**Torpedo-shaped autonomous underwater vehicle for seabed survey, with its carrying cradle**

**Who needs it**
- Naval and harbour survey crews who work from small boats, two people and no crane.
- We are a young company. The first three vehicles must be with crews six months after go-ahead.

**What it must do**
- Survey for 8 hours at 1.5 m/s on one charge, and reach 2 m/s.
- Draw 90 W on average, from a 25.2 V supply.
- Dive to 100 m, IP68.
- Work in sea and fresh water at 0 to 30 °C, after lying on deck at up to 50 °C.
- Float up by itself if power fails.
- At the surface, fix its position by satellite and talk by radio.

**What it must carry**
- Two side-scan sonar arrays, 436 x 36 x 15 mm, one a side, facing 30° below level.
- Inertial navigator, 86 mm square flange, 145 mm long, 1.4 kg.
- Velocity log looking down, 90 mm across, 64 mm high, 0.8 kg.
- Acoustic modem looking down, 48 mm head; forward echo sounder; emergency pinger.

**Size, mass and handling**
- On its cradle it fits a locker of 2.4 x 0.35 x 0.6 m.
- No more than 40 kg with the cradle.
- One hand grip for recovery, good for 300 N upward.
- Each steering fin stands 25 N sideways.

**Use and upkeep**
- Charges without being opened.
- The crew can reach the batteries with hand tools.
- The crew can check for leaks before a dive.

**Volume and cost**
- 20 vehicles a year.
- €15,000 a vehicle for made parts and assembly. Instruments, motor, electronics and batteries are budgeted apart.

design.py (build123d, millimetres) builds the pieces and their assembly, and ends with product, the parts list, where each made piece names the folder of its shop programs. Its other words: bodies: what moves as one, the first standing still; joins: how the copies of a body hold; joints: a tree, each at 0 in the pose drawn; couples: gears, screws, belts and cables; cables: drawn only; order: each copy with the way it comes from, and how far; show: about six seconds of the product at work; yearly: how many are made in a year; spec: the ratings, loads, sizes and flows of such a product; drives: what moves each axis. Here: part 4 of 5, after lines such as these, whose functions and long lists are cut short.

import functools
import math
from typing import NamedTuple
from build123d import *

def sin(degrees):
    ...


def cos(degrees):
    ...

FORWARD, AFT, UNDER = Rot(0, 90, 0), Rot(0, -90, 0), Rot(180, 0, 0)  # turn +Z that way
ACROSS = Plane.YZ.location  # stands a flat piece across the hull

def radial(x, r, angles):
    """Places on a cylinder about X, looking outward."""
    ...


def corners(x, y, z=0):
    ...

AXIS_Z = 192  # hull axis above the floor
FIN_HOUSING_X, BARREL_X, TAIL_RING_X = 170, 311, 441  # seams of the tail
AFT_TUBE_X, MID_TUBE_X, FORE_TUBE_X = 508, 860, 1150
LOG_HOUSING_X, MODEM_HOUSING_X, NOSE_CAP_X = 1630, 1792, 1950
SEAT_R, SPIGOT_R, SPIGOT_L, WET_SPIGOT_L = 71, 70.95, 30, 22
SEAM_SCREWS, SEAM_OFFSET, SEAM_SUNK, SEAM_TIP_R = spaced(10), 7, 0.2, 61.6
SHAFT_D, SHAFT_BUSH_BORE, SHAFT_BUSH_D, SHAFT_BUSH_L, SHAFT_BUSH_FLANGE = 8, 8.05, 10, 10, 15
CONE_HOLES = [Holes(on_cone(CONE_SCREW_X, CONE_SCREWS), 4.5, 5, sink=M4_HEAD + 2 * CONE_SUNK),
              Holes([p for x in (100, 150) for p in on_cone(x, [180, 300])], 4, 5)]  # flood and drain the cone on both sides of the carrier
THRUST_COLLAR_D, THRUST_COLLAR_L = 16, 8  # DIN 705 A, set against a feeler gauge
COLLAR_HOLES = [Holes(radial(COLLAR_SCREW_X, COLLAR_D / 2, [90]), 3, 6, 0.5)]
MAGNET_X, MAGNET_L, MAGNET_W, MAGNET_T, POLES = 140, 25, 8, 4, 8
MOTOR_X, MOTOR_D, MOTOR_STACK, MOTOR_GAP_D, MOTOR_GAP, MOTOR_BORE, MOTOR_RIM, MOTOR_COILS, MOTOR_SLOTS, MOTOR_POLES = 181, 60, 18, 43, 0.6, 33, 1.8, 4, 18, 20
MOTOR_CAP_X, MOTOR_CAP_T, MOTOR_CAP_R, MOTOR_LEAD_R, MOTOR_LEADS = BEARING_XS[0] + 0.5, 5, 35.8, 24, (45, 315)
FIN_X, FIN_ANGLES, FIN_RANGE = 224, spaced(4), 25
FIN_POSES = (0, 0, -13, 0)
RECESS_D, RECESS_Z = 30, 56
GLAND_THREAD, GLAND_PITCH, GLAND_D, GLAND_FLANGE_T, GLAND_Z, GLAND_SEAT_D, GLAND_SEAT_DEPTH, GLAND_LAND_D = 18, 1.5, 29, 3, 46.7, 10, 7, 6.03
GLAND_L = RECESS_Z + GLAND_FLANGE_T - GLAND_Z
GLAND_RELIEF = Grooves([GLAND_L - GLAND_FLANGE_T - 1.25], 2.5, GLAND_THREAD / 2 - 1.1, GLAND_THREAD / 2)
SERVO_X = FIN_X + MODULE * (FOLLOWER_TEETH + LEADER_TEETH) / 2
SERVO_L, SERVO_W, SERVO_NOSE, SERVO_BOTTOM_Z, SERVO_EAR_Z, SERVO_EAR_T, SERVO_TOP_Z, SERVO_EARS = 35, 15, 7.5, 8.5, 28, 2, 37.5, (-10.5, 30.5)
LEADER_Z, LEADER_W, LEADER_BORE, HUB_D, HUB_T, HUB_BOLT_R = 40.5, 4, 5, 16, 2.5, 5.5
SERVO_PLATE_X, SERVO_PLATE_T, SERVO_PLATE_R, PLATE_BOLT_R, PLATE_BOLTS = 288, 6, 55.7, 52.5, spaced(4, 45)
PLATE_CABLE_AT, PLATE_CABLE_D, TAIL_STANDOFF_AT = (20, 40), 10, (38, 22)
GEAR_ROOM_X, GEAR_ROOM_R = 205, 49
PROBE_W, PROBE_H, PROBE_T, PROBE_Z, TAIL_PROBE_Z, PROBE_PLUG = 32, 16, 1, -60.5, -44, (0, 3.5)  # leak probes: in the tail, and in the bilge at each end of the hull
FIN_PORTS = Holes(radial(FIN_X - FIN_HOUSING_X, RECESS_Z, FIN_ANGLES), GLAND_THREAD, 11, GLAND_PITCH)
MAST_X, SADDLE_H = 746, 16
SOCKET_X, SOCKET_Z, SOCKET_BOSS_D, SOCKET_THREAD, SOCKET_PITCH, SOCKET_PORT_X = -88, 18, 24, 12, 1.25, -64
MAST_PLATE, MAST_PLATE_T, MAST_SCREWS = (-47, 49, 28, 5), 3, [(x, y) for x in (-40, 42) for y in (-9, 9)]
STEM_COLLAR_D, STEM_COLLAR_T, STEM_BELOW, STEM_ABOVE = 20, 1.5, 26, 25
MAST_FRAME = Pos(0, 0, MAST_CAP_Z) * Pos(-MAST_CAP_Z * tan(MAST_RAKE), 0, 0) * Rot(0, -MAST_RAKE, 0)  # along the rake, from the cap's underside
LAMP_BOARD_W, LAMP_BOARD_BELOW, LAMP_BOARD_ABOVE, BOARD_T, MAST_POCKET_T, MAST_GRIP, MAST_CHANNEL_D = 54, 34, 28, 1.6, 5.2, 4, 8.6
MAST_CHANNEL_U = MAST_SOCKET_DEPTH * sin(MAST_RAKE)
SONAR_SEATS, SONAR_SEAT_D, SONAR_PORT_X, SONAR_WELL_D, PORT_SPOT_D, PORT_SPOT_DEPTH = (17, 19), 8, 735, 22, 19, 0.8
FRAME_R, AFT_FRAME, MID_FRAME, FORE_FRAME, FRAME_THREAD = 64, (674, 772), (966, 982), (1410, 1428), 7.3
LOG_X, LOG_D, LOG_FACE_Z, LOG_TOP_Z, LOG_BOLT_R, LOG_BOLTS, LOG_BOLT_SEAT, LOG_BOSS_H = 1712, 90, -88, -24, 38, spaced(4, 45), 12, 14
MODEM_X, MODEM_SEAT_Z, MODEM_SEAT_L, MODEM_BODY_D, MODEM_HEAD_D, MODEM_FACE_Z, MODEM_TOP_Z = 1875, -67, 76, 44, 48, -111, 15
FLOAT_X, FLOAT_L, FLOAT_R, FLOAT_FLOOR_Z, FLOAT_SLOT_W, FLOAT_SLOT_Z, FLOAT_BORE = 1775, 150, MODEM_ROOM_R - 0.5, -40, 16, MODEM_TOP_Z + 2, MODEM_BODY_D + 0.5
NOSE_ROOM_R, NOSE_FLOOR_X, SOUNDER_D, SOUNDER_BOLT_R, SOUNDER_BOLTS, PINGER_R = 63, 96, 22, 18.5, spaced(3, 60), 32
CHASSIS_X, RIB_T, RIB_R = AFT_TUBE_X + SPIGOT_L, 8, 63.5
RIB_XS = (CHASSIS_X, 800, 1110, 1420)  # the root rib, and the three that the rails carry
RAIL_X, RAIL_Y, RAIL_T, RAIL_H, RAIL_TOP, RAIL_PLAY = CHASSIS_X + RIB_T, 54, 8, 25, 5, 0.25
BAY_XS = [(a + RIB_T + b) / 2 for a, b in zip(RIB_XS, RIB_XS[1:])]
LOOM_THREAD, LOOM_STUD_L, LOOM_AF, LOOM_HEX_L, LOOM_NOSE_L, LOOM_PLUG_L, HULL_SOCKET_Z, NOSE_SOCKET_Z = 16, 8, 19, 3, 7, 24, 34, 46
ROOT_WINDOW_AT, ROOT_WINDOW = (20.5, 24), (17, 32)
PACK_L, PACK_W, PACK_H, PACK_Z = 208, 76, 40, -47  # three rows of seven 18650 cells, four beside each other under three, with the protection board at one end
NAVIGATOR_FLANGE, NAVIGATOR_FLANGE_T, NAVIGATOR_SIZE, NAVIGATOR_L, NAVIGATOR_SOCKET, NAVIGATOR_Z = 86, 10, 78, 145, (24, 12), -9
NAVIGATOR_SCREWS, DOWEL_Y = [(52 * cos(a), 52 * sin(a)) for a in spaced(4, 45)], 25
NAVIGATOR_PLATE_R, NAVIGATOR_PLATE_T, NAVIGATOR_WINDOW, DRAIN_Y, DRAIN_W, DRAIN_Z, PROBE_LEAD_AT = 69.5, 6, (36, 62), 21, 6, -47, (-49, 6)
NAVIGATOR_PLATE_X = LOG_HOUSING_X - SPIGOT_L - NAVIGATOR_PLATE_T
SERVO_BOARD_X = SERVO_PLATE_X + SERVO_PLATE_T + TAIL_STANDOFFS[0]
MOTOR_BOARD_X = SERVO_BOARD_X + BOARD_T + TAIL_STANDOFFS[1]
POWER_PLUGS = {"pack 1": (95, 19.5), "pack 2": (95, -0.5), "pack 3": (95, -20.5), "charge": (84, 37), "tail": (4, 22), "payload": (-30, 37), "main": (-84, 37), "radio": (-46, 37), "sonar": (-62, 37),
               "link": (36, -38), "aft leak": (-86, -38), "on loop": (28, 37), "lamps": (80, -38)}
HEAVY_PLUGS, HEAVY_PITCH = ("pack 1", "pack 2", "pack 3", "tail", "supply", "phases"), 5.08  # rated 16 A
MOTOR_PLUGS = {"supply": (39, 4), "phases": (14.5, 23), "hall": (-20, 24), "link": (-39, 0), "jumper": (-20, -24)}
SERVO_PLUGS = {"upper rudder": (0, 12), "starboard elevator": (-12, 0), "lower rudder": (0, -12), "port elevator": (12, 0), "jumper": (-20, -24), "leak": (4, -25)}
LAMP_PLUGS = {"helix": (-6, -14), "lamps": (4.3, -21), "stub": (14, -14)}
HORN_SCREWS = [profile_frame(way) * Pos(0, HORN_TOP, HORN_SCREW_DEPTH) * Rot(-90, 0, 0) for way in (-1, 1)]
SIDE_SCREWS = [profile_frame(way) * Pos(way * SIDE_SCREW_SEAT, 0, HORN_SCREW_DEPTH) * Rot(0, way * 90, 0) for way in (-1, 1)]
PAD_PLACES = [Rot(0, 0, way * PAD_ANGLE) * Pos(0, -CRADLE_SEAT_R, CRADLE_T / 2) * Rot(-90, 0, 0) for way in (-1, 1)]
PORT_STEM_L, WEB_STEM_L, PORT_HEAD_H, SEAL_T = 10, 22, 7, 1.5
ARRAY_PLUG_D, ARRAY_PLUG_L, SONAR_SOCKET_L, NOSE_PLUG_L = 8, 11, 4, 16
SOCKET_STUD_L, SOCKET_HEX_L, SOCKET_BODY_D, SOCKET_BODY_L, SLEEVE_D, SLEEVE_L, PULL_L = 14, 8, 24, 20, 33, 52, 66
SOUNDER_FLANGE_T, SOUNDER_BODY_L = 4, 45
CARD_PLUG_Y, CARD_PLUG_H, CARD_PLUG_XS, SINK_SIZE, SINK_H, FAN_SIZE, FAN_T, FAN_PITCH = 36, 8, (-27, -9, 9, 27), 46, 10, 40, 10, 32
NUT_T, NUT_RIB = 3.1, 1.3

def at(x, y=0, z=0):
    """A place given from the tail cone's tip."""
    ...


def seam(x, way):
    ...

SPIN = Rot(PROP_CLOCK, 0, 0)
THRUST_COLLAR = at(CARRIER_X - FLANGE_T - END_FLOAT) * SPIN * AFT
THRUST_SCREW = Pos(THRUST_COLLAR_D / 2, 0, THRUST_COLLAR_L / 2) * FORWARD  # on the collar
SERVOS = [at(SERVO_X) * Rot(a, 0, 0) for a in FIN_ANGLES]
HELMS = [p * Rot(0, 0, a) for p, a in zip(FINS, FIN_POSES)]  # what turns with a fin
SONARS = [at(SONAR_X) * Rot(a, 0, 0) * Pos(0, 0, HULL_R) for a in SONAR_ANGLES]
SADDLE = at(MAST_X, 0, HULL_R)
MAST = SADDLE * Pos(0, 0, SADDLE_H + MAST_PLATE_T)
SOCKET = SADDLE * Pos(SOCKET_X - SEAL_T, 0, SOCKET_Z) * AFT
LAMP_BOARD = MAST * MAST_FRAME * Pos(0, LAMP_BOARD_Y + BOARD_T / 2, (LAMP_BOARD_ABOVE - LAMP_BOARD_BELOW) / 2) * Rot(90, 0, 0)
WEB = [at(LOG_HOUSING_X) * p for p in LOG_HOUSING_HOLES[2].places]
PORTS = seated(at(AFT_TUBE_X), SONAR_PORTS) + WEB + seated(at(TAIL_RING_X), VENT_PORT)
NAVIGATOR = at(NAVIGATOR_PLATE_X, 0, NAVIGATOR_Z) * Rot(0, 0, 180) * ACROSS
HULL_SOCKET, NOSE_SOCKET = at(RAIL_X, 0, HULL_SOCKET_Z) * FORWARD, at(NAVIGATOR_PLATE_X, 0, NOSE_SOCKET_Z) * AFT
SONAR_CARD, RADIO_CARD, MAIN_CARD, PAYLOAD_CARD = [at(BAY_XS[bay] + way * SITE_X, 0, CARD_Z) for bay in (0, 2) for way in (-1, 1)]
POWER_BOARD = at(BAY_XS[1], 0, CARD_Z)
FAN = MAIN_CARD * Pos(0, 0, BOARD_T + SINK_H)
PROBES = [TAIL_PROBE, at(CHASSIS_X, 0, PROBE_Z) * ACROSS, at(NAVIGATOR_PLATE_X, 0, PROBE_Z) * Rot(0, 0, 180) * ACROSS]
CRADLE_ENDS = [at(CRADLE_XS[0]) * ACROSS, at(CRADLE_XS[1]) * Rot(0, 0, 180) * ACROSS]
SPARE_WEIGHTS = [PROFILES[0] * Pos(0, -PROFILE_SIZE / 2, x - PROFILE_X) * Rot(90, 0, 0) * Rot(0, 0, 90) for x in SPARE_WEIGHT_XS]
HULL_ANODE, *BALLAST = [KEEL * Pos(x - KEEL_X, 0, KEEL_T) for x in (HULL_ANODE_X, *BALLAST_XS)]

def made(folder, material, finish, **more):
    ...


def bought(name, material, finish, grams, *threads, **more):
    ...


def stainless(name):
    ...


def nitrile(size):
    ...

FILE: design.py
def thread(male, d, pitch, start, end):
    return {"male": male, "d": d, "pitch": pitch, "from": list(start), "to": list(end)}


def tapped(places, d, pitch, depth):
    return [thread(False, d, pitch, p.position, (p * Pos(0, 0, -depth)).position) for p in places]


def copies(name, first, last=None):
    """So many copies, or those from first to last."""
    return [f"{name}-{k}" for k in (range(first, last + 1) if last else range(1, first + 1))]


def way_of(place):
    return [round(v, 4) + 0 for v in place.z_axis.direction]


AHEAD, ASTERN, TO_PORT, TO_STARBOARD, RISING, FALLING = [1, 0, 0], [-1, 0, 0], [0, 1, 0], [0, -1, 0], [0, 0, 1], [0, 0, -1]
ACETAL, AL, STEEL_316 = "acetal (POM)", "aluminium 6061-T6", "stainless steel 316"
BLACK, ORANGE, BRIGHT, ANODISED, HARD_ANODISED = "#141416 plastic", "#f4601a paint", "stainless steel", "black anodised", "dark grey anodised aluminium"
MOTOR = "frameless torque motor 60 x 18, bore 33, 24 V, 0.8 N m, 2500 rpm, Hall sensors"
SERVO = "mini servo 35 x 15 x 29, 7.4 V, metal gears, 0.75 N m, with aluminium hub"
PORT_THREAD, WEB_THREAD = [thread(True, 10, 1, (0, 0, 0), (0, 0, -length)) for length in (PORT_STEM_L, WEB_STEM_L)]
M3_STUD = thread(True, 3, 0.5, (0, 0, -0.75), (0, 0, -6))
LOOM_SOCKET_THREADS = [thread(True, LOOM_THREAD, 1, (0, 0, start), (0, 0, end)) for start, end in ((0, -LOOM_STUD_L), (LOOM_HEX_L, LOOM_HEX_L + LOOM_NOSE_L))]
LOOM_PLUG_THREAD = thread(False, LOOM_THREAD, 1, (0, 0, 0), (0, 0, LOOM_NOSE_L + 1))
SINK_THREADS = tapped(corners(FAN_PITCH / 2, FAN_PITCH / 2, BOARD_T + SINK_H), 3, 0.5, SINK_H - 2)

PIECES = {
    "Propeller": made("propeller", "phosphor bronze", "bronze"),
    "Propeller collar": made("propeller_collar", STEEL_316, BRIGHT),
    "Propeller shaft": made("propeller_shaft", STEEL_316, BRIGHT),
    "Tail cone": made("tail_cone", ACETAL, BLACK),
    "Bush carrier": made("bush_carrier", AL, HARD_ANODISED),
    "Barrier cup": made("barrier_cup", "titanium grade 2", "titanium"),
    "Wet rotor": made("wet_rotor", STEEL_316, BRIGHT),
    "Rotor can": made("rotor_can", STEEL_316, BRIGHT),
    "Rotor bell": made("rotor_bell", "free-cutting steel 11SMnPb30", "nickel"),
    "Bearing spacer": made("bearing_spacer", AL, "aluminium"),
    "Motor pod": made("motor_pod", AL, HARD_ANODISED),
    "Motor cap": made("motor_cap", AL, "aluminium"),
    "Fin housing": made("fin_housing", ACETAL, BLACK, threads=tapped(FIN_PORTS.places, GLAND_THREAD, GLAND_PITCH, RECESS_Z - GEAR_ROOM_R)),
    "Red fin": made("fin", "PA12", "#c8141e paint"),
    "Black fin": made("fin", "PA12", "#141416 paint"),
    "Fin shaft": made("fin_shaft", STEEL_316, BRIGHT),
    "Fin gland": made("fin_gland", ACETAL, BLACK, threads=[thread(True, GLAND_THREAD, GLAND_PITCH, (0, 0, 0), (GLAND_L - GLAND_FLANGE_T - GLAND_RELIEF.width, 0, 0))]),
    "Fin bush": made("fin_bush", ACETAL, BLACK),
    "Follower gear": made("follower_gear", "steel C45", "steel"),
    "Leader gear": made("leader_gear", "brass C360", "brass"),
    "Servo holder": made("servo_holder", "PA12", "white plastic"),
    "Servo plate": made("servo_plate", ACETAL, "white plastic"),
    "Tail barrel": made("tail_barrel", ACETAL, BLACK),
    "Tail ring": made("tail_ring", ACETAL, BLACK),
    "Aft tube": made("aft_tube", AL, ORANGE, inside="aluminium"),
    "Mid tube": made("mid_tube", AL, ORANGE, inside="aluminium"),
    "Fore tube": made("fore_tube", AL, ORANGE, inside="aluminium"),
    "Joint ring": made("joint_ring", AL, "aluminium"),
    "Saddle": made("saddle", "aluminium A356", ORANGE),
    "Port sleeve": made("port_sleeve", ACETAL, BLACK),
    "Mast stem": made("mast_stem", AL, HARD_ANODISED),
    "Mast plate": made("mast_plate", AL, ANODISED),
    "Mast": made("mast", "resin", "#7d0c14 plastic"),
    "Mast cap": made("mast_cap", "resin", "clear"),
    "Sonar fairing": made("sonar_fairing", "ASA", BLACK),
    "Keel rail": made("keel_rail", AL, ANODISED),
    "Trim weight": made("trim_weight", STEEL_316, BRIGHT),
    "Ballast block": made("ballast_block", STEEL_316, BRIGHT),
    "Log housing": made("log_housing", ACETAL, BLACK),
    "Log bracket": made("log_bracket", STEEL_316, BRIGHT),
    "Modem housing": made("modem_housing", ACETAL, BLACK),
    "Float": made("float", "foam", "#d8c890 plastic"),
    "Guard hoop": made("guard_hoop", STEEL_316, BRIGHT),
    "Guard post": made("guard_post", STEEL_316, BRIGHT),
    "Guard ring": made("guard_ring", STEEL_316, BRIGHT),
    "Nose cap": made("nose_cap", ACETAL, BLACK),
    "Navigator plate": made("navigator_plate", AL, "aluminium"),
    "Root rib": made("root_rib", AL, "aluminium"),
    "Chassis rib": made("chassis_rib", AL, "aluminium"),
    "Chassis rail": made("chassis_rail", AL, "aluminium"),
    "Runner": made("runner", ACETAL, "white plastic"),
    "Deck": made("deck", "aluminium 5052-H32", "aluminium"),
    "Battery tray": made("battery_tray", "aluminium 5052-H32", "aluminium"),
    "Power board": made("power_board", "FR4", "green"),
    "Motor board": made("motor_board", "FR4", "green"),
    "Servo board": made("servo_board", "FR4", "green"),
    "Lamp board": made("lamp_board", "FR4", "green"),
    "Leak probe": made("leak_probe", "FR4", "green"),
    "Cradle end": made("cradle_end", "HDPE", BLACK),
    "Cradle rail": made("cradle_rail", "aluminium 6063-T6", ANODISED),

    "Motor stator": bought(MOTOR, "laminated silicon steel", "steel", 172),
    "Motor winding": bought(MOTOR, "copper, potted", "copper", 22),
    "Hall board": bought(MOTOR, "glass-epoxy board", "green", 2.4),
    "Motor rotor": bought(MOTOR, "steel ring with neodymium magnets", "nickel", 84),
    "Inner magnet": bought("block magnet 25 x 8 x 4, neodymium N42", "neodymium", "nickel", 6),
    "Outer magnet": bought("block magnet 25 x 8 x 4, neodymium N42", "neodymium", "nickel", 6),
    "Bearing inner ring": {"bought": "BEARING 6900"},
    "Bearing outer ring": {"bought": "BEARING 6900"},
    "Shaft bush": bought("flanged plain bush 8 x 10 x 10, flange 15, PPS for use under water, takes up 0.1 %", "PPS with solid lubricant", "dark grey plastic", 0.6),
    "Thrust collar": bought("set collar DIN 705 A 8 x 16 x 8, stainless A4", STEEL_316, BRIGHT, 9, *tapped([THRUST_SCREW], 4, 0.7, (THRUST_COLLAR_D - SHAFT_D) / 2)),
    "Magnet potting": bought("epoxy potting resin", "epoxy", "black plastic", 3),
    "Mast potting": bought("clear polyurethane potting resin", "polyurethane elastomer", "clear", 22),
    "Pod anode": bought("zinc disc anode 14 x 8, for M4", "zinc", "zinc", 8),
    "Hull anode": bought("zinc bar anode 74 x 20 x 10, two holes at 38", "zinc", "zinc", 98),
    "Lead bush": bought("snap-in cable bush, bore 6, for a hole of 8 in a wall of 6 to 6.5, nylon", "pa6", "white plastic", 0.25),
    "Servo case": bought(SERVO, "pa6, glass-filled", "black plastic", 28),
    "Servo output": bought(SERVO, "aluminium", "aluminium", 2.5, *tapped([Pos(0, y, 0) for y in (-HUB_BOLT_R, HUB_BOLT_R)], 2, 0.4, HUB_T)),
    "Thrust washer": bought("ptfe washer M6, 6.4 x 12 x 1.6", "ptfe", "white plastic", 0.28),
    "Charge socket": bought("wet-mate bulkhead socket, 4 poles, 10 A, M12 x 1.25", "stainless steel 316 and neoprene", BRIGHT, 70,
                            thread(True, SOCKET_THREAD, SOCKET_PITCH, (0, 0, 0), (0, 0, -SOCKET_STUD_L)),
                            thread(True, SOCKET_BODY_D, 1.5, (0, 0, SOCKET_HEX_L), (0, 0, SOCKET_HEX_L + SOCKET_BODY_L))),
    "Socket seal": bought("bonded seal M12, 12.7 x 18 x 1.5, nitrile, 400 bar", STEEL_316, BRIGHT, 1.1),
    "Shorting plug": bought("wet-mate shorting plug, two poles bridged, with locking sleeve M24 x 1.5", "acetal and neoprene", BLACK, 55, thread(False, SOCKET_BODY_D, 1.5, (0, 0, 0), (0, 0, SOCKET_BODY_L + 1))),
    "Helix aerial": bought("helix aerial for satellite positioning, 16 x 38", "ceramic and ABS", "black plastic", 9),
    "Stub aerial": bought("stub aerial for wireless LAN and cellular, 14 x 38", "copper and ABS", "black plastic", 6),
    "Sonar array": bought("side-scan sonar transducer 436 x 36 x 15, 340 and 680 kHz, potted, with wet-mate plug", "piezoceramic in polyurethane", "#1c1c1e plastic", 480),
    "Port seal": bought("bonded seal M10, 10.7 x 16 x 1.5, nitrile, 400 bar", STEEL_316, BRIGHT, 0.95),
    "Sonar socket": bought("wet-mate bulkhead socket, 4 poles, floating insert, M10 x 1, stem 10", STEEL_316, BRIGHT, 17, PORT_THREAD),
    "Nose connector": bought("wet-mate bulkhead connector with its moulded plug, 6 poles, M10 x 1, stem 22", STEEL_316, BRIGHT, 28, WEB_THREAD),
    "Pressure sensor": bought("pressure sensor 0 to 30 bar, 5 V, M10 x 1", STEEL_316, BRIGHT, 36, WEB_THREAD),
    "Relief valve": bought("pressure relief valve for sealed housings, opens at 0.5 bar inside, 30 bar outside, M10 x 1", STEEL_316, BRIGHT, 30, WEB_THREAD),
    "Vacuum plug": bought("vacuum test plug M10 x 1", STEEL_316, BRIGHT, 18, PORT_THREAD),
    "Hull socket": bought("keyed panel socket M16 x 1: 2 coaxial, 2 power (10 A) and 10 signal contacts", "brass, nickel-plated", "nickel", 16, *LOOM_SOCKET_THREADS),
    "Hull plug": bought("keyed cable plug M16 x 1: 2 coaxial, 2 power (10 A) and 10 signal contacts", "brass, nickel-plated", "nickel", 22, LOOM_PLUG_THREAD),
    "Nose socket": bought("keyed panel socket M16 x 1, 26 poles, 2 A", "brass, nickel-plated", "nickel", 16, *LOOM_SOCKET_THREADS),
    "Nose plug": bought("keyed cable plug M16 x 1, 26 poles, 2 A", "brass, nickel-plated", "nickel", 22, LOOM_PLUG_THREAD),
    "Velocity log": bought("Doppler velocity log, 1 MHz, 90 x 64, 12 V 3 W", "acetal and polyurethane", BLACK, 800),
    "Acoustic modem": bought("acoustic modem, 18 to 34 kHz, 12 V 3 W, flanged", "acetal and polyurethane", BLACK, 550),
    "Echo sounder": bought("forward echo sounder, 675 kHz, 12 V 1 W", "acetal and polyurethane", BLACK, 120),
    "Pinger": bought("emergency pinger 16 x 64, self-powered, M5 stud", "acetal", BLACK, 28, thread(True, 5, 0.8, (0, 0, 0), (0, 0, -10))),
    "Inertial navigator": bought("fibre-optic inertial navigator, 12 V 10 W", "aluminium", "blue anodised aluminium", 1400,
                                 *tapped([Pos(x, y, 0) * UNDER for x, y in NAVIGATOR_SCREWS], 4, 0.7, NAVIGATOR_FLANGE_T)),
    "Diamond pin": bought("diamond locating pin with shoulder, shank 3 m6 x 6, head 3.96 x 6.5 with lands of 0.8, stainless A4", STEEL_316, BRIGHT, 0.7),
    "Battery pack": bought("lithium-ion pack 7S3P, 25.2 V 257 Wh, with protection and thermistor", "18650 cells in heat-shrink", "blue plastic", 1080),
    "Pack strap": bought("hook-and-loop strap 20 x 300", "fabric", "black fabric", 4, flexible=True),
    "Sonar card": bought("side-scan sonar transceiver card 96 x 90, 12 V 5 W", "FR4", "green", 110),
    "Radio card": bought("radio card 96 x 90 with wireless LAN, cellular and satellite positioning, 12 V 3 W", "FR4", "green", 70),
    "Main computer": bought("single-board computer 96 x 90 with heat sink, 5 V 4 W", "FR4", "green", 110, *SINK_THREADS),
    "Payload computer": bought("single-board computer 96 x 90 with heat sink, 12 V 3 W", "FR4", "green", 110, *SINK_THREADS),
    "Fan": bought("processor fan 40 x 10, 5 V 0.5 W", "pbt, glass-filled", "black plastic", 17),
    "Servo board standoff": bought("brass spacer M3 x 15, tapped through", "brass", "brass", 2.64,
                                   thread(False, 3, 0.5, (0, 0, 0), (0, 0, 7.5)), thread(False, 3, 0.5, (0, 0, 15), (0, 0, 7.5))),
    "Motor board standoff": bought("brass spacer bolt M3 x 25, with stud of 6", "brass", "brass", 5.57, M3_STUD, thread(False, 3, 0.5, (0, 0, 25), (0, 0, 19))),
    "Card standoff": bought("brass spacer bolt M3 x 6, with stud of 6", "brass", "brass", 1.41, M3_STUD, thread(False, 3, 0.5, (0, 0, 6), (0, 0, 1))),
    "Rail nut": bought("hammer nut for profile, slot 6, M5", STEEL_316, BRIGHT, 2, thread(False, 5, 0.8, (0, 0, NUT_RIB), (0, 0, -NUT_T))),
    "Weight nut": bought("hammer nut for profile, slot 6, M4", STEEL_316, BRIGHT, 2, thread(False, 4, 0.7, (0, 0, NUT_RIB), (0, 0, -NUT_T))),
    "Rubber foot": bought("screw-on square rubber bumper 20 x 20 x 10, for M4", "rubber", "black rubber", 3.6),
    "Seat pad": bought("push-in rubber bumper 12 x 2, ribbed stem for a hole of 5", "rubber", "black rubber", 0.5),
    "Strap loop": bought("webbing loop 28 x 2, 100 round", "fabric", "dark grey fabric", 5, flexible=True),
    "Lashing strap": bought("hook-and-loop lashing strap, webbing 28 x 2", "fabric", "black fabric", 24, flexible=True),
    "Drive pin": bought("slotted spring pin ISO 8752 2 x 12, stainless A4", STEEL_316, BRIGHT, 0.18, flexible=True),
    "Rotor pin": bought("slotted spring pin ISO 8752 3 x 16, stainless A4", STEEL_316, BRIGHT, 0.53, flexible=True),
    "Propeller washer": {"bought": "ISO7089 M6", "material": "phosphor bronze", "finish": "bronze"},
    "Dome nut": {"bought": "DIN1587 M6", "material": "phosphor bronze", "finish": "bronze"},
    "Axle washer": bought("large or penny washer ISO7093 M4, 12 x 1, zinc steel", "mild steel", "zinc steel", 0.77),

    "Hull O-ring": nitrile("137x3"), "Pod O-ring": nitrile("67x3"), "Cup O-ring": nitrile("50.5x2"), "Gland O-ring": nitrile("21x2"),
    "Fin shaft O-ring": nitrile("6x2.4"), "Stem O-ring": nitrile("13.5x1.5"), "Sleeve O-ring": nitrile("9.5x1.5"), "Can O-ring": nitrile("27x1.5"),
    **{name: stainless(size) for name, size in {
        "Navigator dowel": "ISO2338 4x12", "Stop pin": "ISO2338 4x20", "Holder nut": "ISO10511 M3",
        "Collar screw": "ISO4026 M3x4", "Thrust screw": "ISO4026 M4x5", "Follower screw": "ISO4026 M3x5", "Servo screw": "TAPPING 2.2x6.5",
        "Cone screw": "ISO10642 M4x10", "Fin screw": "ISO10642 M3x8", "Leader screw": "ISO10642 M2x6", "Seam screw": "ISO10642 M4x12", "Saddle screw": "ISO10642 M5x20",
        "Sonar screw": "ISO4762 M4x25", "Ballast screw": "ISO10642 M4x25", "Keel screw": "ISO10642 M4x10", "Weight screw": "ISO10642 M4x14", "Horn screw": "ISO10642 M5x25",
        "Carrier screw": "ISO4762 M3x16", "Pod screw": "ISO4762 M3x12", "Motor cap screw": "ISO4762 M2.5x10", "Holder screw": "ISO4762 M3x16", "Core screw": "ISO4762 M3x16",
        "Standoff screw": "ISO4762 M3x12", "Bracket screw": "ISO4762 M4x12", "Log screw": "ISO4762 M4x16", "Sounder screw": "ISO4762 M3x10", "Chassis screw": "ISO4762 M4x25",
        "Navigator screw": "ISO10642 M4x14", "Root screw": "ISO10642 M4x20", "Runner screw": "ISO10642 M3x14", "Hull anode screw": "ISO10642 M4x14",
        "Plate screw": "ISO4762 M4x16", "Pod anode screw": "ISO4762 M4x16", "Side screw": "ISO4762 M5x16", "Foot screw": "ISO4762 M4x16",
        "Axle screw": "ISO7380 M4x10", "Motor board screw": "ISO7380 M3x6", "Mast screw": "ISO4762 M4x10", "Guard screw": "ISO4762 M4x60", "Rail screw": "ISO10642 M4x20",
        "Tray screw": "ISO7380 M3x8", "Deck screw": "ISO7380 M3x8", "Card screw": "ISO7380 M3x6", "Probe screw": "ISO7380 M3x6", "Fan screw": "ISO7380 M3x16"}.items()},
}

FIN_NAMES = ["upper rudder", "starboard elevator", "lower rudder", "port elevator"]
FIN_BLADES = ["Red fin-1"] + copies("Black fin", 3)
FIN_SETS = list(zip(range(1, 5), FIN_NAMES, FIN_BLADES, HELMS, SERVOS))


# ---------------------------------------------------------------- order of assembly
def put(names, way=None, travel=40):
    return {"put": [names] if isinstance(names, str) else names, **({"from": way, "travel": travel} if way else {})}


def driven(name, places, first=1, travel=30):
    """Screws and fittings that each go in along their own axis."""
    return [put(f"{name}-{first + k}", way_of(place), travel) for k, place in enumerate(places)]


def group(name, *steps):
    return {"group": name, "steps": list(steps)}


def close_seam(number, x, way):
    return driven("Seam screw", seam(x, way), number * len(SEAM_SCREWS) + 1)


def poured(name):
    return {"put": [name], "in_place": "poured"}


WET_END = group("wet end", put("Wet rotor-1"), put("Can O-ring-1", AHEAD), *[put(magnet, AHEAD) for magnet in copies("Inner magnet", POLES)], poured("Magnet potting-1"), put("Rotor can-1", AHEAD),
                put("Propeller shaft-1", ASTERN), put("Rotor pin-1", way_of(SPIN)),
                group("carrier", put("Bush carrier-1"), put("Shaft bush-2", AHEAD), put("Shaft bush-3", ASTERN), put("Pod anode-1", ASTERN), put("Pod anode screw-1", ASTERN)), put("@carrier", ASTERN, 200),
                put("Thrust collar-1", ASTERN, 170), put("Thrust screw-1", way_of(THRUST_COLLAR * THRUST_SCREW)))
BELL = group("bell", put("Rotor bell-1"), put(copies("Outer magnet", POLES), ASTERN), put("Motor rotor-1", AHEAD), put(["Bearing inner ring-1", "Bearing outer ring-1"], ASTERN, 60),
             put("Bearing spacer-1", AHEAD), put(["Bearing inner ring-2", "Bearing outer ring-2"], AHEAD))
POD = group("pod", put("Motor pod-1"), put(["Motor stator-1", *copies("Motor winding", 2), "Hall board-1"], AHEAD), BELL, put("@bell", ASTERN, 90), put("Motor cap-1", AHEAD),
            put(copies("Motor cap screw", 4), AHEAD), put(copies("Lead bush", 2), AHEAD), put("Axle washer-1", ASTERN, 60), put("Axle screw-1", ASTERN, 70),
            group("cup", put("Barrier cup-1"), put("Cup O-ring-1", AHEAD, 50)), put("@cup", ASTERN, 60), WET_END, put("@wet end", ASTERN, 60),
            put(copies("Carrier screw", 4), ASTERN), put(copies("Pod O-ring", 2), AHEAD, 50))
SERVO_CORE = group("servo core", put("Servo holder-1"),
                   *[step for k, _, _, _, servo in FIN_SETS for step in (
                       put([f"Servo case-{k}", f"Servo output-{k}"], way_of(servo)), put(copies("Servo screw", 2 * k - 1, 2 * k), way_of(servo)),
                       put(f"Leader gear-{k}", way_of(servo)), put(copies("Leader screw", 2 * k - 1, 2 * k), way_of(servo)))],
                   put("Servo plate-1", AHEAD), put(copies("Holder screw", 4), ASTERN, 70), put(copies("Holder nut", 4), AHEAD),
                   put(copies("Standoff screw", 4), ASTERN, 70), put(copies("Servo board standoff", 4), AHEAD), put("Leak probe-1", AHEAD), put(copies("Probe screw", 2), AHEAD), put("Servo board-1", AHEAD),
                   put(copies("Motor board standoff", 4), AHEAD), put("Motor board-1", AHEAD), put(copies("Motor board screw", 4), AHEAD))
FIN_GLANDS = [step for k, _, _, fin_place, _ in FIN_SETS for step in (
    group(f"gland {k}", put(f"Fin gland-{k}"), put(f"Fin shaft O-ring-{k}", way_of(fin_place)), put(f"Fin bush-{k}", way_of(fin_place))),
    put(f"Gland O-ring-{k}", way_of(fin_place)), put(f"@gland {k}", way_of(fin_place)), put(f"Thrust washer-{k}", AHEAD, 140), put(f"Follower gear-{k}", AHEAD, 140),
    put(f"Fin shaft-{k}", way_of(fin_place), 60), put(f"Follower screw-{k}", way_of(fin_place * FORWARD), 125))]
FIN_FITTING = [step for k, _, blade, fin_place, _ in FIN_SETS for step in (put(blade, way_of(fin_place), 60), put(f"Fin screw-{k}", way_of(fin_place * Rot(90, 0, 0))))]
CHASSIS = group("chassis", put("Chassis rib-1"), put("Chassis rail-1", TO_STARBOARD), put("Chassis rib-2", AHEAD, 340), put("Chassis rib-3", AHEAD), put("Chassis rail-2", TO_PORT),
                put(copies("Rail screw", 6), TO_STARBOARD), put(copies("Rail screw", 7, 12), TO_PORT),
                put("Root rib-1", ASTERN), put(copies("Root screw", 4), ASTERN),
                *[step for k in (1, 2, 3) for step in (
                    group(f"battery {k}", put(f"Battery tray-{k}"), put(f"Battery pack-{k}", RISING, 60), {"put": copies("Pack strap", 2 * k - 1, 2 * k), "in_place": "tied"}),
                    put(f"@battery {k}", FALLING, 70))],
                put(copies("Tray screw", 12), FALLING, 70), put(copies("Runner", 2), FALLING), put(copies("Runner screw", 8), FALLING),
                put(copies("Deck", 3), RISING, 70), put(copies("Deck screw", 12), RISING, 70), put(copies("Card standoff", 24), RISING, 70),
                put(["Sonar card-1", "Radio card-1", "Power board-1", "Main computer-1", "Payload computer-1"], RISING, 70), put(copies("Card screw", 24), RISING, 70),
                put("Fan-1", RISING, 50), put(copies("Fan screw", 4), RISING, 50), put("Hull socket-1", AHEAD, 20), {"put": ["Hull plug-1"], "path": [[8, 0, 0], [0, 0, 40]]},
                group("tail ring", put("Tail ring-1"), put(copies("Hull O-ring", 5, 6), AHEAD), put("Leak probe-2", AHEAD), put(copies("Probe screw", 3, 4), AHEAD),
                      put("Port seal-8", way_of(PORTS[7])), put("Vacuum plug-1", way_of(PORTS[7]))),
                put("@tail ring", ASTERN), put(copies("Chassis screw", 4), ASTERN, 110))
MAST_HEAD = group("mast", put("Mast-1"), put("Lamp board-1", way_of(MAST_FRAME), 50), put(["Helix aerial-1", "Stub aerial-1"], way_of(MAST_FRAME)), put("Mast cap-1", way_of(MAST_FRAME), 90))
HULL = group("hull", put("Aft tube-1"),
             *[step for k, tube in ((1, "Mid tube-1"), (2, "Fore tube-1")) for step in (
                 group(f"joint {k}", put(f"Joint ring-{k}"), put(f"Hull O-ring-{5 + 2 * k}", ASTERN), put(f"Hull O-ring-{6 + 2 * k}", AHEAD)), put(f"@joint {k}", AHEAD), put(tube, AHEAD))],
             group("sleeve", put("Port sleeve-1"), put("Sleeve O-ring-1", FALLING), put("Sleeve O-ring-2", RISING)), put("@sleeve", RISING),
             put("Saddle-1", RISING), group("stem", put("Mast stem-1"), put(copies("Stem O-ring", 2), FALLING)), put("@stem", RISING), put(copies("Saddle screw", 2), RISING),
             put("Socket seal-1", ASTERN, 20), put("Charge socket-1", ASTERN, 20), put("Mast plate-1", RISING), put(copies("Mast screw", 4), RISING),
             MAST_HEAD, put("@mast", RISING), poured("Mast potting-1"), *driven("Port seal", PORTS[:2]), *driven("Sonar socket", PORTS[:2]),
             put("Keel rail-1", FALLING), put(copies("Keel screw", 4), FALLING), put(copies("Trim weight", 2), FALLING), put(copies("Weight screw", 4), FALLING),
             put([*copies("Ballast block", len(BALLAST)), "Hull anode-1"], FALLING), put(copies("Ballast screw", 2 * len(BALLAST)) + copies("Hull anode screw", 2), FALLING))

NOSE = [group("log housing", put("Log housing-1"), put(copies("Hull O-ring", 11, 12), ASTERN), put(copies("Port seal", 3, 7), AHEAD, 170),
              put([*copies("Nose connector", 3), "Pressure sensor-1", "Relief valve-1"], AHEAD, 170), put("Log bracket-1", AHEAD, 160), put(copies("Bracket screw", 2), AHEAD, 160),
              put("Velocity log-1", FALLING, 80), put(copies("Log screw", 4), FALLING, 80), put(["Navigator dowel-2", "Diamond pin-2"], ASTERN),
              group("navigator", put("Navigator plate-1"), put(["Navigator dowel-1", "Diamond pin-1"], ASTERN), put(["Nose socket-1", "Lead bush-3"], ASTERN), put("Leak probe-3", ASTERN), put(copies("Probe screw", 5, 6), ASTERN),
                    put("Inertial navigator-1", ASTERN), put(copies("Navigator screw", 4), AHEAD)),
              put("@navigator", ASTERN), put(copies("Plate screw", 4), ASTERN), put("Nose plug-1", ASTERN)),
        put("@log housing", AHEAD, 200), *close_seam(3, LOG_HOUSING_X, -1),  # the hull is shut now, and is tested through the vacuum plug
        group("modem housing", put("Modem housing-1"), put("Float-1", AHEAD, 190), put("Acoustic modem-1", FALLING, 100), put("Guard hoop-1", FALLING, 60), put(copies("Guard post", 4), FALLING, 60), put("Guard ring-1", FALLING),
              put(copies("Guard screw", 4), FALLING, 70)),
        put("@modem housing", AHEAD), *close_seam(4, MODEM_HOUSING_X, -1),
        group("nose cap", put("Nose cap-1"), put("Echo sounder-1", ASTERN, 130), put(copies("Sounder screw", 3), ASTERN, 110), put("Pinger-1", ASTERN, 110)),
        put("@nose cap", AHEAD), *close_seam(5, NOSE_CAP_X, -1)]
VEHICLE = group("vehicle", put("Fin housing-1"), put(copies("Stop pin", 4), AHEAD, 150), *FIN_GLANDS, POD, put("@pod", ASTERN, 60), put(copies("Pod screw", 6), ASTERN),
                SERVO_CORE, put("@servo core", AHEAD, 130), put(copies("Core screw", 4), AHEAD, 70),
                group("cone", put("Tail cone-1"), put("Shaft bush-1", ASTERN)), put("@cone", ASTERN, 230), *driven("Cone screw", CONE_HOLES[0].places),
                put("Propeller collar-1", ASTERN, 50), *driven("Collar screw", [SPIN * p for p in COLLAR_HOLES[0].places]), put("Drive pin-1", way_of(SPIN)),
                put("Propeller-1", ASTERN), put("Propeller washer-1", ASTERN), put("Dome nut-1", ASTERN), *FIN_FITTING,
                put(copies("Hull O-ring", 2), AHEAD), put("Tail barrel-1", AHEAD, 60), *close_seam(0, BARREL_X, 1),
                put(copies("Hull O-ring", 3, 4), AHEAD), CHASSIS, put("@chassis", AHEAD), *close_seam(1, TAIL_RING_X, 1),
                HULL, put("@hull", AHEAD, 1100), *close_seam(2, AFT_TUBE_X, 1),
                *[step for k, place in enumerate(SONARS, 1) for step in (
                    group(f"sonar bar {k}", put(f"Sonar fairing-{k}"), put(f"Sonar array-{k}", way_of(place))),
                    put(f"@sonar bar {k}", way_of(place)), put(copies("Sonar screw", 2 * k - 1, 2 * k), way_of(place)))],
                *NOSE, put("Shorting plug-1", ASTERN, 30))
STRAP_LOOPS = copies("Strap loop", 2)
ORDER = [group("starboard rail", put("Cradle rail-1"), put(copies("Weight nut", 4), ASTERN, 510), put(["Rail nut-1", "Rail nut-5"], ASTERN), put(["Rail nut-4", "Rail nut-8"], AHEAD)),
         group("port rail", put("Cradle rail-2"), put(["Rail nut-2", "Rail nut-6"], ASTERN), put(["Rail nut-3", "Rail nut-7"], AHEAD)),
         put("Cradle end-1"), put("@starboard rail", AHEAD), put("@port rail", AHEAD), put("Cradle end-2", AHEAD),
         *driven("Horn screw", [e * p for e in CRADLE_ENDS for p in HORN_SCREWS]), *driven("Side screw", [e * p for e in CRADLE_ENDS for p in SIDE_SCREWS]),
         put(copies("Rubber foot", 4), FALLING), put(copies("Foot screw", 4), FALLING),
         put(copies("Trim weight", 3, 4), way_of(SPARE_WEIGHTS[0]), 20), put(copies("Weight screw", 5, 8), way_of(SPARE_WEIGHTS[0]), 20),
         *driven("Seat pad", [e * p for e in CRADLE_ENDS for p in PAD_PLACES]), {"put": STRAP_LOOPS, "in_place": "tied"},
         {"put": copies("Lashing strap", 2), "in_place": "tied"},  # each comes sewn to its loop
         VEHICLE, put("@vehicle", RISING, 250)]

JOINS = [
    ["Drive pin-1", "Propeller shaft-1", "press"], ["Rotor pin-1", "Wet rotor-1", "press"], ["Rotor can-1", "Wet rotor-1", "glue"],
    *[["Magnet potting-1", held, "glue"] for held in ("Wet rotor-1", "Rotor can-1")], *[["Mast potting-1", held, "glue"] for held in ("Mast-1", "Mast cap-1", "Mast stem-1")],
    *[[magnet, "Wet rotor-1", "glue"] for magnet in copies("Inner magnet", POLES)], *[[magnet, "Rotor bell-1", "glue"] for magnet in copies("Outer magnet", POLES)],
    ["Motor rotor-1", "Rotor bell-1", "glue"], ["Motor stator-1", "Motor pod-1", "glue"], *[[ring, "Rotor bell-1", "press"] for ring in copies("Bearing outer ring", 2)],
    *[[bush, "Motor cap-1", "snap"] for bush in copies("Lead bush", 2)], ["Lead bush-3", "Navigator plate-1", "snap"], *[[pin, "Fin housing-1", "press"] for pin in copies("Stop pin", 4)],
    ["Shaft bush-1", "Tail cone-1", "press"], *[[bush, "Bush carrier-1", "press"] for bush in copies("Shaft bush", 2, 3)], *[[f"Fin bush-{k}", f"Fin gland-{k}", "press"] for k in range(1, 5)],
    # Medium threadlocker, which a key undoes, on the screws that turn or reverse
    ["Dome nut-1", "Propeller shaft-1", "glue"], ["Collar screw-1", "Propeller collar-1", "glue"], ["Thrust screw-1", "Thrust collar-1", "glue"], ["Axle screw-1", "Motor cap-1", "glue"],
    *[[f"{screw}-{k}", f"{held}-{k}", "glue"] for k in range(1, 5) for screw, held in (("Follower screw", "Follower gear"), ("Fin screw", "Fin shaft"))],
    *[[f"Leader screw-{2 * k - j}", f"Servo output-{k}", "glue"] for k in range(1, 5) for j in (0, 1)],
    ["Joint ring-1", "Aft tube-1", "glue"], ["Joint ring-1", "Mid tube-1", "glue"], ["Joint ring-2", "Mid tube-1", "glue"], ["Joint ring-2", "Fore tube-1", "glue"],
    ["Saddle-1", "Aft tube-1", "glue"], ["Mast-1", "Mast stem-1", "glue"], ["Mast-1", "Mast plate-1", "glue"], ["Mast cap-1", "Mast-1", "glue"], ["Lamp board-1", "Mast-1", "glue"],
    *[[aerial, *held] for aerial in ("Helix aerial-1", "Stub aerial-1") for held in (("Lamp board-1", "solder"), ("Mast cap-1", "glue"))],
    *[[f"Sonar array-{k}", f"Sonar fairing-{k}", "glue"] for k in (1, 2)],
    *[[f"{pin}-{k}", seat, "press"] for k, seat in ((1, "Navigator plate-1"), (2, "Log housing-1")) for pin in ("Navigator dowel", "Diamond pin")],
    *[[f"Pack strap-{2 * k - j}", f"{held}-{k}", "tie"] for k in (1, 2, 3) for j in (0, 1) for held in ("Battery pack", "Battery tray")],
    *[[loop, "Cradle rail-1", "tie"] for loop in STRAP_LOOPS], *[[f"Lashing strap-{k}", f"Strap loop-{k}", "sew"] for k in (1, 2)],
    *[[f"Seat pad-{2 * k - j}", f"Cradle end-{k}", "press"] for k in (1, 2) for j in (0, 1)],
    *[[held, f"Seat pad-{2 * k - j}", "rests"] for k, held in ((1, "Tail barrel-1"), (2, "Fore tube-1")) for j in (0, 1)],
]

# ---------------------------------------------------------------- wiring: power to port, data to starboard
# 25.2 V, 12 A: three packs, each by its own lead, 15 A fuse and diodes to the power board. The shorting plug in the charge socket closes the loop lead; a comparator turns on
#   the main transistors only below 18 ohms, which sea water across the open socket does not reach, so pulling the plug cuts all drives, wet or dry. A brake chopper holds the rail under 32 V.
#   The main transistors have a soft start, which charges the rail's capacitors.
#   The charge lead feeds the packs through a 7.5 A fuse, a switch that their thermistors open above 45 C, and silicon diodes; it also inhibits the propeller.
# 25.2 V, 10 A: 15 A fuse and tail lead to the motor board, whose bridge (limited to 14 A by a shunt and its amplifier) drives the three phases and reads the Hall lead. The tail link carries its commands.
# 7.4 V, 3 A (4 A peak): made on the servo board, which a jumper feeds from the motor board. Each servo (1 A stalled) has its own header.
# 12 V, 3 A: from the power board to the lamps in the mast, the sonar card (two array leads), the radio card (two coaxial leads up the mast) and the payload computer,
#   which feeds and reads navigator, velocity log, modem and echo sounder by one lead each.
# 5 V, 2 A: from the power board to the main computer, which feeds fan and pressure sensor and has a link to the power board, the motor board, the radio card and the payload computer. The pinger has its own cell.
# Leak probes switch nothing off: on their alarm the main computer drives to the surface and calls. The tail's is read by the motor board, the aft one comes through the power board,
#   and the fore one shares the pressure sensor's lead; each has 10k to 5 V.
# On each board, leads with unlike pins have unlike plugs: Hall lead PH 5, tail link XH 6, jumper XH 5; 12 V XH 2, 5 V XH 3, loop lead PH 2, aft leak probe PH 3.
# Hull plug, sonar plugs and nose plug are joined while their section stands 100 short of home; their leads have that slack, and the tail's a service loop. Leads that pass a bush or a
#   threaded port get their plug housings afterwards. Leads of several cores are drawn as one sheath
POWER_LEAD, RETURN_LEAD, DATA_LEAD, WET_LEAD = "red plastic", "black plastic", "grey plastic", "black rubber"
HEAVY_PAIR, LIGHT_PAIR = ((0, 2.6, 0), POWER_LEAD, RETURN_LEAD), ((0, 1.3, 0), DATA_LEAD, RETURN_LEAD)
PACK_WIRES, LAMP_WIRES = (*HEAVY_PAIR, DATA_LEAD), ((0.65, 0.55, 0), "orange plastic", POWER_LEAD, "green plastic", "white plastic")
LANE_RUN, PLUG_H, HEAVY_PLUG_H = 27, 7, 12


def cable(d, finish, *points):
    """Through places in the product, each with the way the cable runs there."""
    return {"d": d, "finish": finish, "through": [["hull", [round(v, 2) for v in place.position], way] for place, way in points]}


def wires(lead, apart, *finishes):
    """A lead as single wires side by side, each that vector from the last."""
    return [{**lead, "finish": finish, "through": [[body, [round(v + (k - (len(finishes) - 1) / 2) * step, 2) for v, step in zip(place, apart)], way] for body, place, way in lead["through"]]}
            for k, finish in enumerate(finishes)]


def against(way):
    return [-v for v in way]


def card_plug(card, side, number):
    return card * Pos(CARD_PLUG_XS[number], side * CARD_PLUG_Y, BOARD_T + CARD_PLUG_H)


def board_plug(board, spot, height):
    return board * Pos(*spot, BOARD_T + height)


def out_of(plug, lane, way):
    """Up from a socket into a lane through the ribs' windows."""
    return [(plug, RISING), (at(plug.position.X + way[0] * LANE_RUN, *lane), way)]


def into(plug, lane, way):
    return [(at(plug.position.X - way[0] * LANE_RUN, *lane), way), (plug, FALLING)]


def bridge(start, lane, end):
    way = AHEAD if end.position.X > start.position.X else ASTERN
    return out_of(start, lane, way) + into(end, lane, way)


def hairpin(plug, y, z):
    """Out of a socket on a tail board, and back toward the stern through (y, z)."""
    x, plug_y, plug_z = plug.position.X, plug.position.Y, plug.position.Z - AXIS_Z
    apart = math.hypot(y - plug_y, z - plug_z)
    return [(plug, AHEAD), (at(x + apart / 2, (y + plug_y) / 2, (z + plug_z) / 2), [0, round((y - plug_y) / apart, 3), round((z - plug_z) / apart, 3)]), (at(x, y, z), ASTERN)]


def board_plugs(board, spots):
    return {name: board_plug(board, spot, HEAVY_PLUG_H if name in HEAVY_PLUGS else PLUG_H) for name, spot in spots.items()}


POWER, MOTOR_PLUG, SERVO_PLUG = board_plugs(POWER_BOARD, POWER_PLUGS), board_plugs(at(MOTOR_BOARD_X) * ACROSS, MOTOR_PLUGS), board_plugs(at(SERVO_BOARD_X) * ACROSS, SERVO_PLUGS)
PROBE_PLUGS = [p * Pos(*PROBE_PLUG, PROBE_T + 4) for p in PROBES]
PACK_LEAD_Z, GAP_XS = PACK_Z + PACK_H / 2, (RIB_XS[1] + 26, RIB_XS[2] - 18)  # where leads rise between a rib and a deck
LOOP_R, SWING, SWING_R = 22, 34, 11  # the radius of a service loop; how far slack swings to each side, and its radius


def pack_lead(number, way, gap_x, y, lane):
    end_x, plug = BAY_XS[number - 1] + way[0] * PACK_L / 2, POWER[f"pack {number}"]
    onward = AHEAD if plug.position.X > gap_x else ASTERN
    return cable(2.4, POWER_LEAD, (at(end_x, y, PACK_LEAD_Z), way), (at(gap_x - way[0] * 16, y, PACK_LEAD_Z), way), (at(gap_x, y, PACK_LEAD_Z + 16), RISING), (at(gap_x, y, lane[1] - 16), RISING),
                 *([(at(gap_x + 16, *lane), onward)] if onward == AHEAD else []), *into(plug, lane, onward))


def service_loop(x, y, z, way, aside):
    """One upright turn under (x, y, z), which ends so far aside."""
    return [(at(x + way[0] * LOOP_R * sin(a), y + aside * a / 360, z - LOOP_R + LOOP_R * cos(a)), onward) for a, onward in zip(range(0, 361, 90), (way, FALLING, against(way), RISING, way))]


def backward(points):
    return [(place, against(way)) for place, way in reversed(points)]


def slack(x, y, z):
    """Forward from x, one flat swing to port and one to starboard."""
    straight = SWING - SWING_R
    swings = [(1, straight, TO_PORT), (2, SWING, AHEAD), (3, straight, TO_STARBOARD), (3, -straight, TO_STARBOARD), (4, -SWING, AHEAD), (5, -straight, TO_PORT), (6, y, AHEAD)]
    return [(at(x, y, z), AHEAD), *[(at(x + k * SWING_R, aside, z), way) for k, aside, way in swings]]


def to_tail(d, finish, start, lane, plug):
    """Aft along a lane, through the root rib, and round a service loop in the tail ring."""
    y, z = math.copysign(ROOT_WINDOW_AT[0] - 3, lane[0]), 33
    return cable(d, finish, *out_of(start, lane, ASTERN), (at(RIB_XS[0] + 150, *lane), ASTERN), (at(RIB_XS[0] + 90, y, z), ASTERN), (at(RIB_XS[0], y, z), ASTERN),
                 *service_loop(TAIL_RING_X + 15, y, z, ASTERN, math.copysign(8, y)), (plug * Pos(0, 0, 25), ASTERN), (plug, ASTERN))


def to_motor(d, finish, plug, side, end_x, shift=(0, 0)):
    """Over the boards' edges, through the servo plate, between two servos and through the motor cap."""
    y, z, hole = side * PLATE_CABLE_AT[0] + shift[0], PLATE_CABLE_AT[1] + shift[1], MOTOR_LEAD_R * sin(MOTOR_LEADS[0])
    return cable(d, finish, *hairpin(plug, y, z), (at(SERVO_PLATE_X - 8, y, z), ASTERN), (at(FIN_X, side * hole + shift[0], hole + shift[1]), ASTERN), (at(end_x, side * hole + shift[0], hole + shift[1]), ASTERN))


def servo_lead(angle, plug):
    ray = lambda x, r: at(0) * radial(x, r, [angle])[0]
    lead = cable(1.1, POWER_LEAD, *[(place, against(way)) for place, way in reversed(hairpin(plug, *[v * 2.6 for v in way_of(ray(0, 0))[1:]]) + [
        (ray(SERVO_PLATE_X + 12, 2.6), ASTERN), (ray(SERVO_X - SERVO_NOSE + SERVO_L, SERVO_BOTTOM_Z + 1.5), ASTERN)])])
    return wires(lead, (0, 1.15 * cos(angle), 1.15 * sin(angle)), "brown plastic", POWER_LEAD, "orange plastic")


def sonar_lead(side, port):
    """From the hull's socket aft under the rail, round a bight outside it, and over to the sonar card's aft socket."""
    aft, fore, plug = RAIL_X + 34, RAIL_X + 80, card_plug(SONAR_CARD, side, 0)
    return cable(3, DATA_LEAD, (port * Pos(0, 0, SEAL_T - PORT_STEM_L), against(way_of(port))), (at(SONAR_PORT_X - 13, side * 46, -27), ASTERN), (at(aft, side * 44, -32), ASTERN),
                 (at(aft - 10, side * 53.5, -28), [0, side * 0.92, 0.39]), (at(aft, side * 63, -24), AHEAD), (at(fore, side * 64.5, -8), AHEAD), (at(fore + 13, side * 64.5, 5), RISING),
                 (at(fore, side * 63, 19), ASTERN), (at(plug.position.X + 12, side * 44, 38), [-0.8, side * -0.6, 0]), (plug, FALLING))


def to_hull_plug(y, z):
    """Aft under the hull's crown, through the slack and into the plug; y and z are from the plug's axis."""
    start = HULL_SOCKET * Pos(-z, y, LOOM_HEX_L + LOOM_PLUG_L)
    return backward([(start, AHEAD), *slack(start.position.X + 20, y, HULL_SOCKET_Z + 7 + 1.5 * z)])


def from_hull_socket(d, finish, side, pin, z, lane, plug):
    """Out of the socket's back, forward through a window of the root rib, and along a lane."""
    y, start = side * (ROOT_WINDOW_AT[0] + 3), HULL_SOCKET * Pos(-pin[1], pin[0], -LOOM_STUD_L)
    across = (Vector(0, y - pin[0], z - HULL_SOCKET_Z - pin[1])).normalized()
    return cable(d, finish, (start, ASTERN), (at(CHASSIS_X - 13, (y + pin[0]) / 2, (z + HULL_SOCKET_Z + pin[1]) / 2), [round(v, 3) for v in across]), (at(CHASSIS_X, y, z), AHEAD), (at(RAIL_X, y, z), AHEAD),
                 (at(RAIL_X + 40, y, z + 20), AHEAD), (at(RAIL_X + 140, *lane), AHEAD), *into(plug, lane, AHEAD))


def mast_lead(d, pin, offset, spot):
    """From the lamp board down the mast's channel and the stem to the hull plug."""
    (u, y), along = offset, against(way_of(MAST_FRAME))
    return cable(d, WET_LEAD, (board_plug(LAMP_BOARD, spot, 2), along), (MAST * MAST_FRAME * Pos(MAST_CHANNEL_U + u, y, -LAMP_BOARD_BELOW), along), (MAST * MAST_FRAME * Pos(MAST_CHANNEL_U + u, y, -130), along),
                 (MAST * Pos(u, y, STEM_ABOVE - MAST_PLATE_T - 6), FALLING), (at(MAST_X + u, y, FRAME_R), FALLING), (at(MAST_X + u - 10, y + pin[0], 55), ASTERN), *to_hull_plug(*pin))


def socket_lead(d, finish, y, pin):
    """From the charge socket down through the saddle and the sleeve to the hull plug."""
    return cable(d, finish, (SOCKET * Pos(0, y, -SOCKET_STUD_L), AHEAD), (SADDLE * Pos(SOCKET_PORT_X - 9, y, SOCKET_Z), AHEAD), (SADDLE * Pos(SOCKET_PORT_X, y, SOCKET_Z - 9), FALLING),
                 (at(MAST_X + SOCKET_PORT_X, y, FRAME_R - 1), FALLING), *to_hull_plug(*pin))


def to_nose_plug(d, start, y, pin):
    """Through the fore rib, and through the slack over the navigator; pin is from the plug's axis."""
    z = NOSE_SOCKET_Z - 3 + 1.6 * pin[1]
    return cable(d, DATA_LEAD, *out_of(start, (y, z), AHEAD), (at(RIB_XS[-1], y, z), AHEAD), *slack(RIB_XS[-1] + 44, pin[0], z), (NOSE_SOCKET * Pos(pin[1], pin[0], LOOM_HEX_L + LOOM_PLUG_L), AHEAD))


def from_nose_socket(pin, end, way):
    """Out of the socket's back, and across the dry room behind the web."""
    start = NOSE_SOCKET * Pos(pin[1], pin[0], -LOOM_STUD_L)
    middle, across = (start.position + end.position) / 2, (end.position - start.position).project_to_plane(Plane.YZ)
    lean = (across + Vector(12 if way == AHEAD else 0, 0, 0)).normalized()
    return [(start, AHEAD), (Pos(middle.X + (0 if way == AHEAD else 14), middle.Y, middle.Z), [round(v, 3) for v in lean]), (end, way)]


def wet_lead(port, *points):
    return cable(5, WET_LEAD, (port * Pos(0, 0, SEAL_T + PORT_HEAD_H + NOSE_PLUG_L), AHEAD), *points)


HULL_PINS = {"charge": (3, -3), "on loop": (4, 1), "lamps": (0, 0), "helix": (-3, 3), "stub": (-4, -1)}
NOSE_PINS = [(4, 0), (2, 4), (0, -4), (-3, 2), (-3, -2)]  # echo sounder, modem, velocity log, pressure sensor, navigator
CABLES = [
    *wires(pack_lead(1, AHEAD, GAP_XS[0], 14, (8, 46)), *PACK_WIRES),
    *wires(pack_lead(2, AHEAD, GAP_XS[1], 4, (2, 44)), *PACK_WIRES),
    *wires(pack_lead(3, ASTERN, GAP_XS[1], -18, (-18, 44)), *PACK_WIRES),
    socket_lead(3, POWER_LEAD, 1, HULL_PINS["charge"]), from_hull_socket(3, POWER_LEAD, 1, HULL_PINS["charge"], 14, (9, 53), POWER["charge"]),
    socket_lead(1.6, DATA_LEAD, -1.4, HULL_PINS["on loop"]), from_hull_socket(1.6, DATA_LEAD, 1, HULL_PINS["on loop"], 18, (5.5, 56), POWER["on loop"]),
    *wires(to_tail(2.4, POWER_LEAD, POWER["tail"], (4, 39), MOTOR_PLUG["supply"]), *HEAVY_PAIR),
    to_tail(3, DATA_LEAD, card_plug(MAIN_CARD, -1, 1), (-7, 41), MOTOR_PLUG["link"]),
    *[to_motor(2.2, POWER_LEAD, MOTOR_PLUG["phases"] * Pos(HEAVY_PITCH * k, 0, 0), 1, MOTOR_X + MOTOR_STACK + MOTOR_COILS, (1.35 * sin(120 * k), 1.35 * cos(120 * k))) for k in (-1, 0, 1)],
    to_motor(2.5, DATA_LEAD, MOTOR_PLUG["hall"], -1, MOTOR_X + MOTOR_STACK + MOTOR_COILS + 1.2),
    *wires(cable(1.6, POWER_LEAD, *hairpin(MOTOR_PLUG["jumper"], MOTOR_PLUGS["jumper"][0], -40), *[(p, against(w)) for p, w in reversed(hairpin(SERVO_PLUG["jumper"], SERVO_PLUGS["jumper"][0], -40))][1:]),
           (0, 2.5, 0), POWER_LEAD, RETURN_LEAD, *[DATA_LEAD] * 3),
    *[wire for angle, name in zip(FIN_ANGLES, FIN_NAMES) for wire in servo_lead(angle, SERVO_PLUG[name])],
    *wires(cable(1.2, DATA_LEAD, *hairpin(SERVO_PLUG["leak"], SERVO_PLUGS["leak"][0], -39), (PROBE_PLUGS[0], ASTERN)), *LIGHT_PAIR),
    *wires(cable(1.2, DATA_LEAD, (PROBE_PLUGS[1], AHEAD), (at(RAIL_X + 6, -4, -47), RISING), (at(RAIL_X + 6, -28, 22), RISING), (at(RAIL_X + 18, -28, 34), AHEAD), (at(RIB_XS[1], -24, 32), AHEAD),
                 *into(POWER["aft leak"], (-24, 36), AHEAD)), *LIGHT_PAIR),
    *wires(cable(1.2, DATA_LEAD, *from_nose_socket((-4, 4), at(LOG_HOUSING_X - SPIGOT_L, *PROBE_LEAD_AT), ASTERN), (at(NAVIGATOR_PLATE_X, *PROBE_LEAD_AT), ASTERN),
                 (at(NAVIGATOR_PLATE_X - 16, -47, -8), FALLING), (at(NAVIGATOR_PLATE_X - 16, -46, -36), FALLING), (at(NAVIGATOR_PLATE_X - 16, -24, -55), TO_PORT),
                 (at(NAVIGATOR_PLATE_X - 16, -10, -57), TO_PORT), (PROBE_PLUGS[2], AHEAD)), *LIGHT_PAIR),
    cable(3, POWER_LEAD, *bridge(POWER["sonar"], (24, 46), card_plug(SONAR_CARD, 1, 3))),
    cable(3, POWER_LEAD, *bridge(POWER["radio"], (25, 38), card_plug(RADIO_CARD, 1, 0))),
    cable(3, POWER_LEAD, *bridge(POWER["payload"], (21, 46), card_plug(PAYLOAD_CARD, 1, 0))),
    cable(3, POWER_LEAD, *bridge(POWER["main"], (16, 44), card_plug(MAIN_CARD, 1, 0))),
    cable(3, DATA_LEAD, *bridge(POWER["link"], (-24, 37.5), card_plug(MAIN_CARD, -1, 0))),
    cable(4, DATA_LEAD, *bridge(card_plug(MAIN_CARD, -1, 2), (-14, 47), card_plug(RADIO_CARD, -1, 0))),
    cable(4, DATA_LEAD, *bridge(card_plug(MAIN_CARD, -1, 3), (-33, 42), card_plug(PAYLOAD_CARD, -1, 0))),
    cable(4, DATA_LEAD, *bridge(card_plug(PAYLOAD_CARD, -1, 1), (-20, 47), card_plug(SONAR_CARD, -1, 3))),
    *wires(cable(1.1, POWER_LEAD, (card_plug(MAIN_CARD, 1, 1), RISING), (FAN * Pos(CARD_PLUG_XS[1], 29, 6), TO_STARBOARD), (FAN * Pos(CARD_PLUG_XS[1], FAN_SIZE / 2, 6), TO_STARBOARD)),
           (1.2, 0, 0), POWER_LEAD, RETURN_LEAD),
    sonar_lead(-1, PORTS[0]), sonar_lead(1, PORTS[1]),
    mast_lead(1.3, HULL_PINS["helix"], (-2.2, -1.2), LAMP_PLUGS["helix"]), from_hull_socket(1.3, WET_LEAD, -1, HULL_PINS["helix"], 21, (-28, 49), card_plug(RADIO_CARD, -1, 2)),
    mast_lead(1.3, HULL_PINS["stub"], (2.2, -1.2), LAMP_PLUGS["stub"]), from_hull_socket(1.3, WET_LEAD, -1, HULL_PINS["stub"], 18, (-25, 51), card_plug(RADIO_CARD, -1, 3)),
    *wires(mast_lead(0.8, HULL_PINS["lamps"], (0, -2.2), LAMP_PLUGS["lamps"]), *LAMP_WIRES), from_hull_socket(2.4, DATA_LEAD, -1, HULL_PINS["lamps"], 14, (-6, 56), POWER["lamps"]),
    *[to_nose_plug(3, card_plug(card, side, number), y, pin) for (card, side, number, y), pin in zip(
        ((PAYLOAD_CARD, 1, 3, 20), (PAYLOAD_CARD, 1, 2, 12), (PAYLOAD_CARD, -1, 3, -20), (MAIN_CARD, 1, 3, 6), (PAYLOAD_CARD, -1, 2, -16)), NOSE_PINS)],
    *[cable(3, DATA_LEAD, *from_nose_socket(pin, port * Pos(0, 0, SEAL_T - WEB_STEM_L), AHEAD)) for pin, port in zip(NOSE_PINS[:4], WEB)],
    cable(3, DATA_LEAD, *from_nose_socket(NOSE_PINS[4], NAVIGATOR * Pos(0, NAVIGATOR_SOCKET[0], -NAVIGATOR_SOCKET[1]), ASTERN)),
    wet_lead(WEB[0], (at(LOG_X + 5, 44, 5), AHEAD), (at(FLOAT_X, 0, 51), AHEAD), (at(FLOAT_X + FLOAT_L, 0, 51), AHEAD), *service_loop(NOSE_CAP_X + 8, 18, 18, AHEAD, -12),
             (at(NOSE_CAP_X + NOSE_FLOOR_X - SOUNDER_BODY_L), AHEAD)),
    wet_lead(WEB[1], (at(LOG_X + 15, -30, 20), AHEAD), (at(FLOAT_X, 0, 41), AHEAD), (at(MODEM_X - 26, 0, MODEM_TOP_Z + 26), AHEAD), (at(MODEM_X, 0, MODEM_TOP_Z), FALLING)),
    wet_lead(WEB[2], (at(LOG_X, 0, 0), FALLING), (at(LOG_X, 0, LOG_TOP_Z + LOG_BOSS_H), FALLING)),
]


def helm(turns, rudder, elevator):
    """Joint values for so many turns of the propeller, and for rudders and elevators so far from amidships."""
    return {"propeller": 360 * turns, **{name: angle - pose for name, angle, pose in zip(FIN_NAMES, (rudder, elevator, -rudder, -elevator), FIN_POSES)}}


product = {
    "name": "Light autonomous underwater vehicle",
    "yearly": 20,
    "pieces": PIECES,
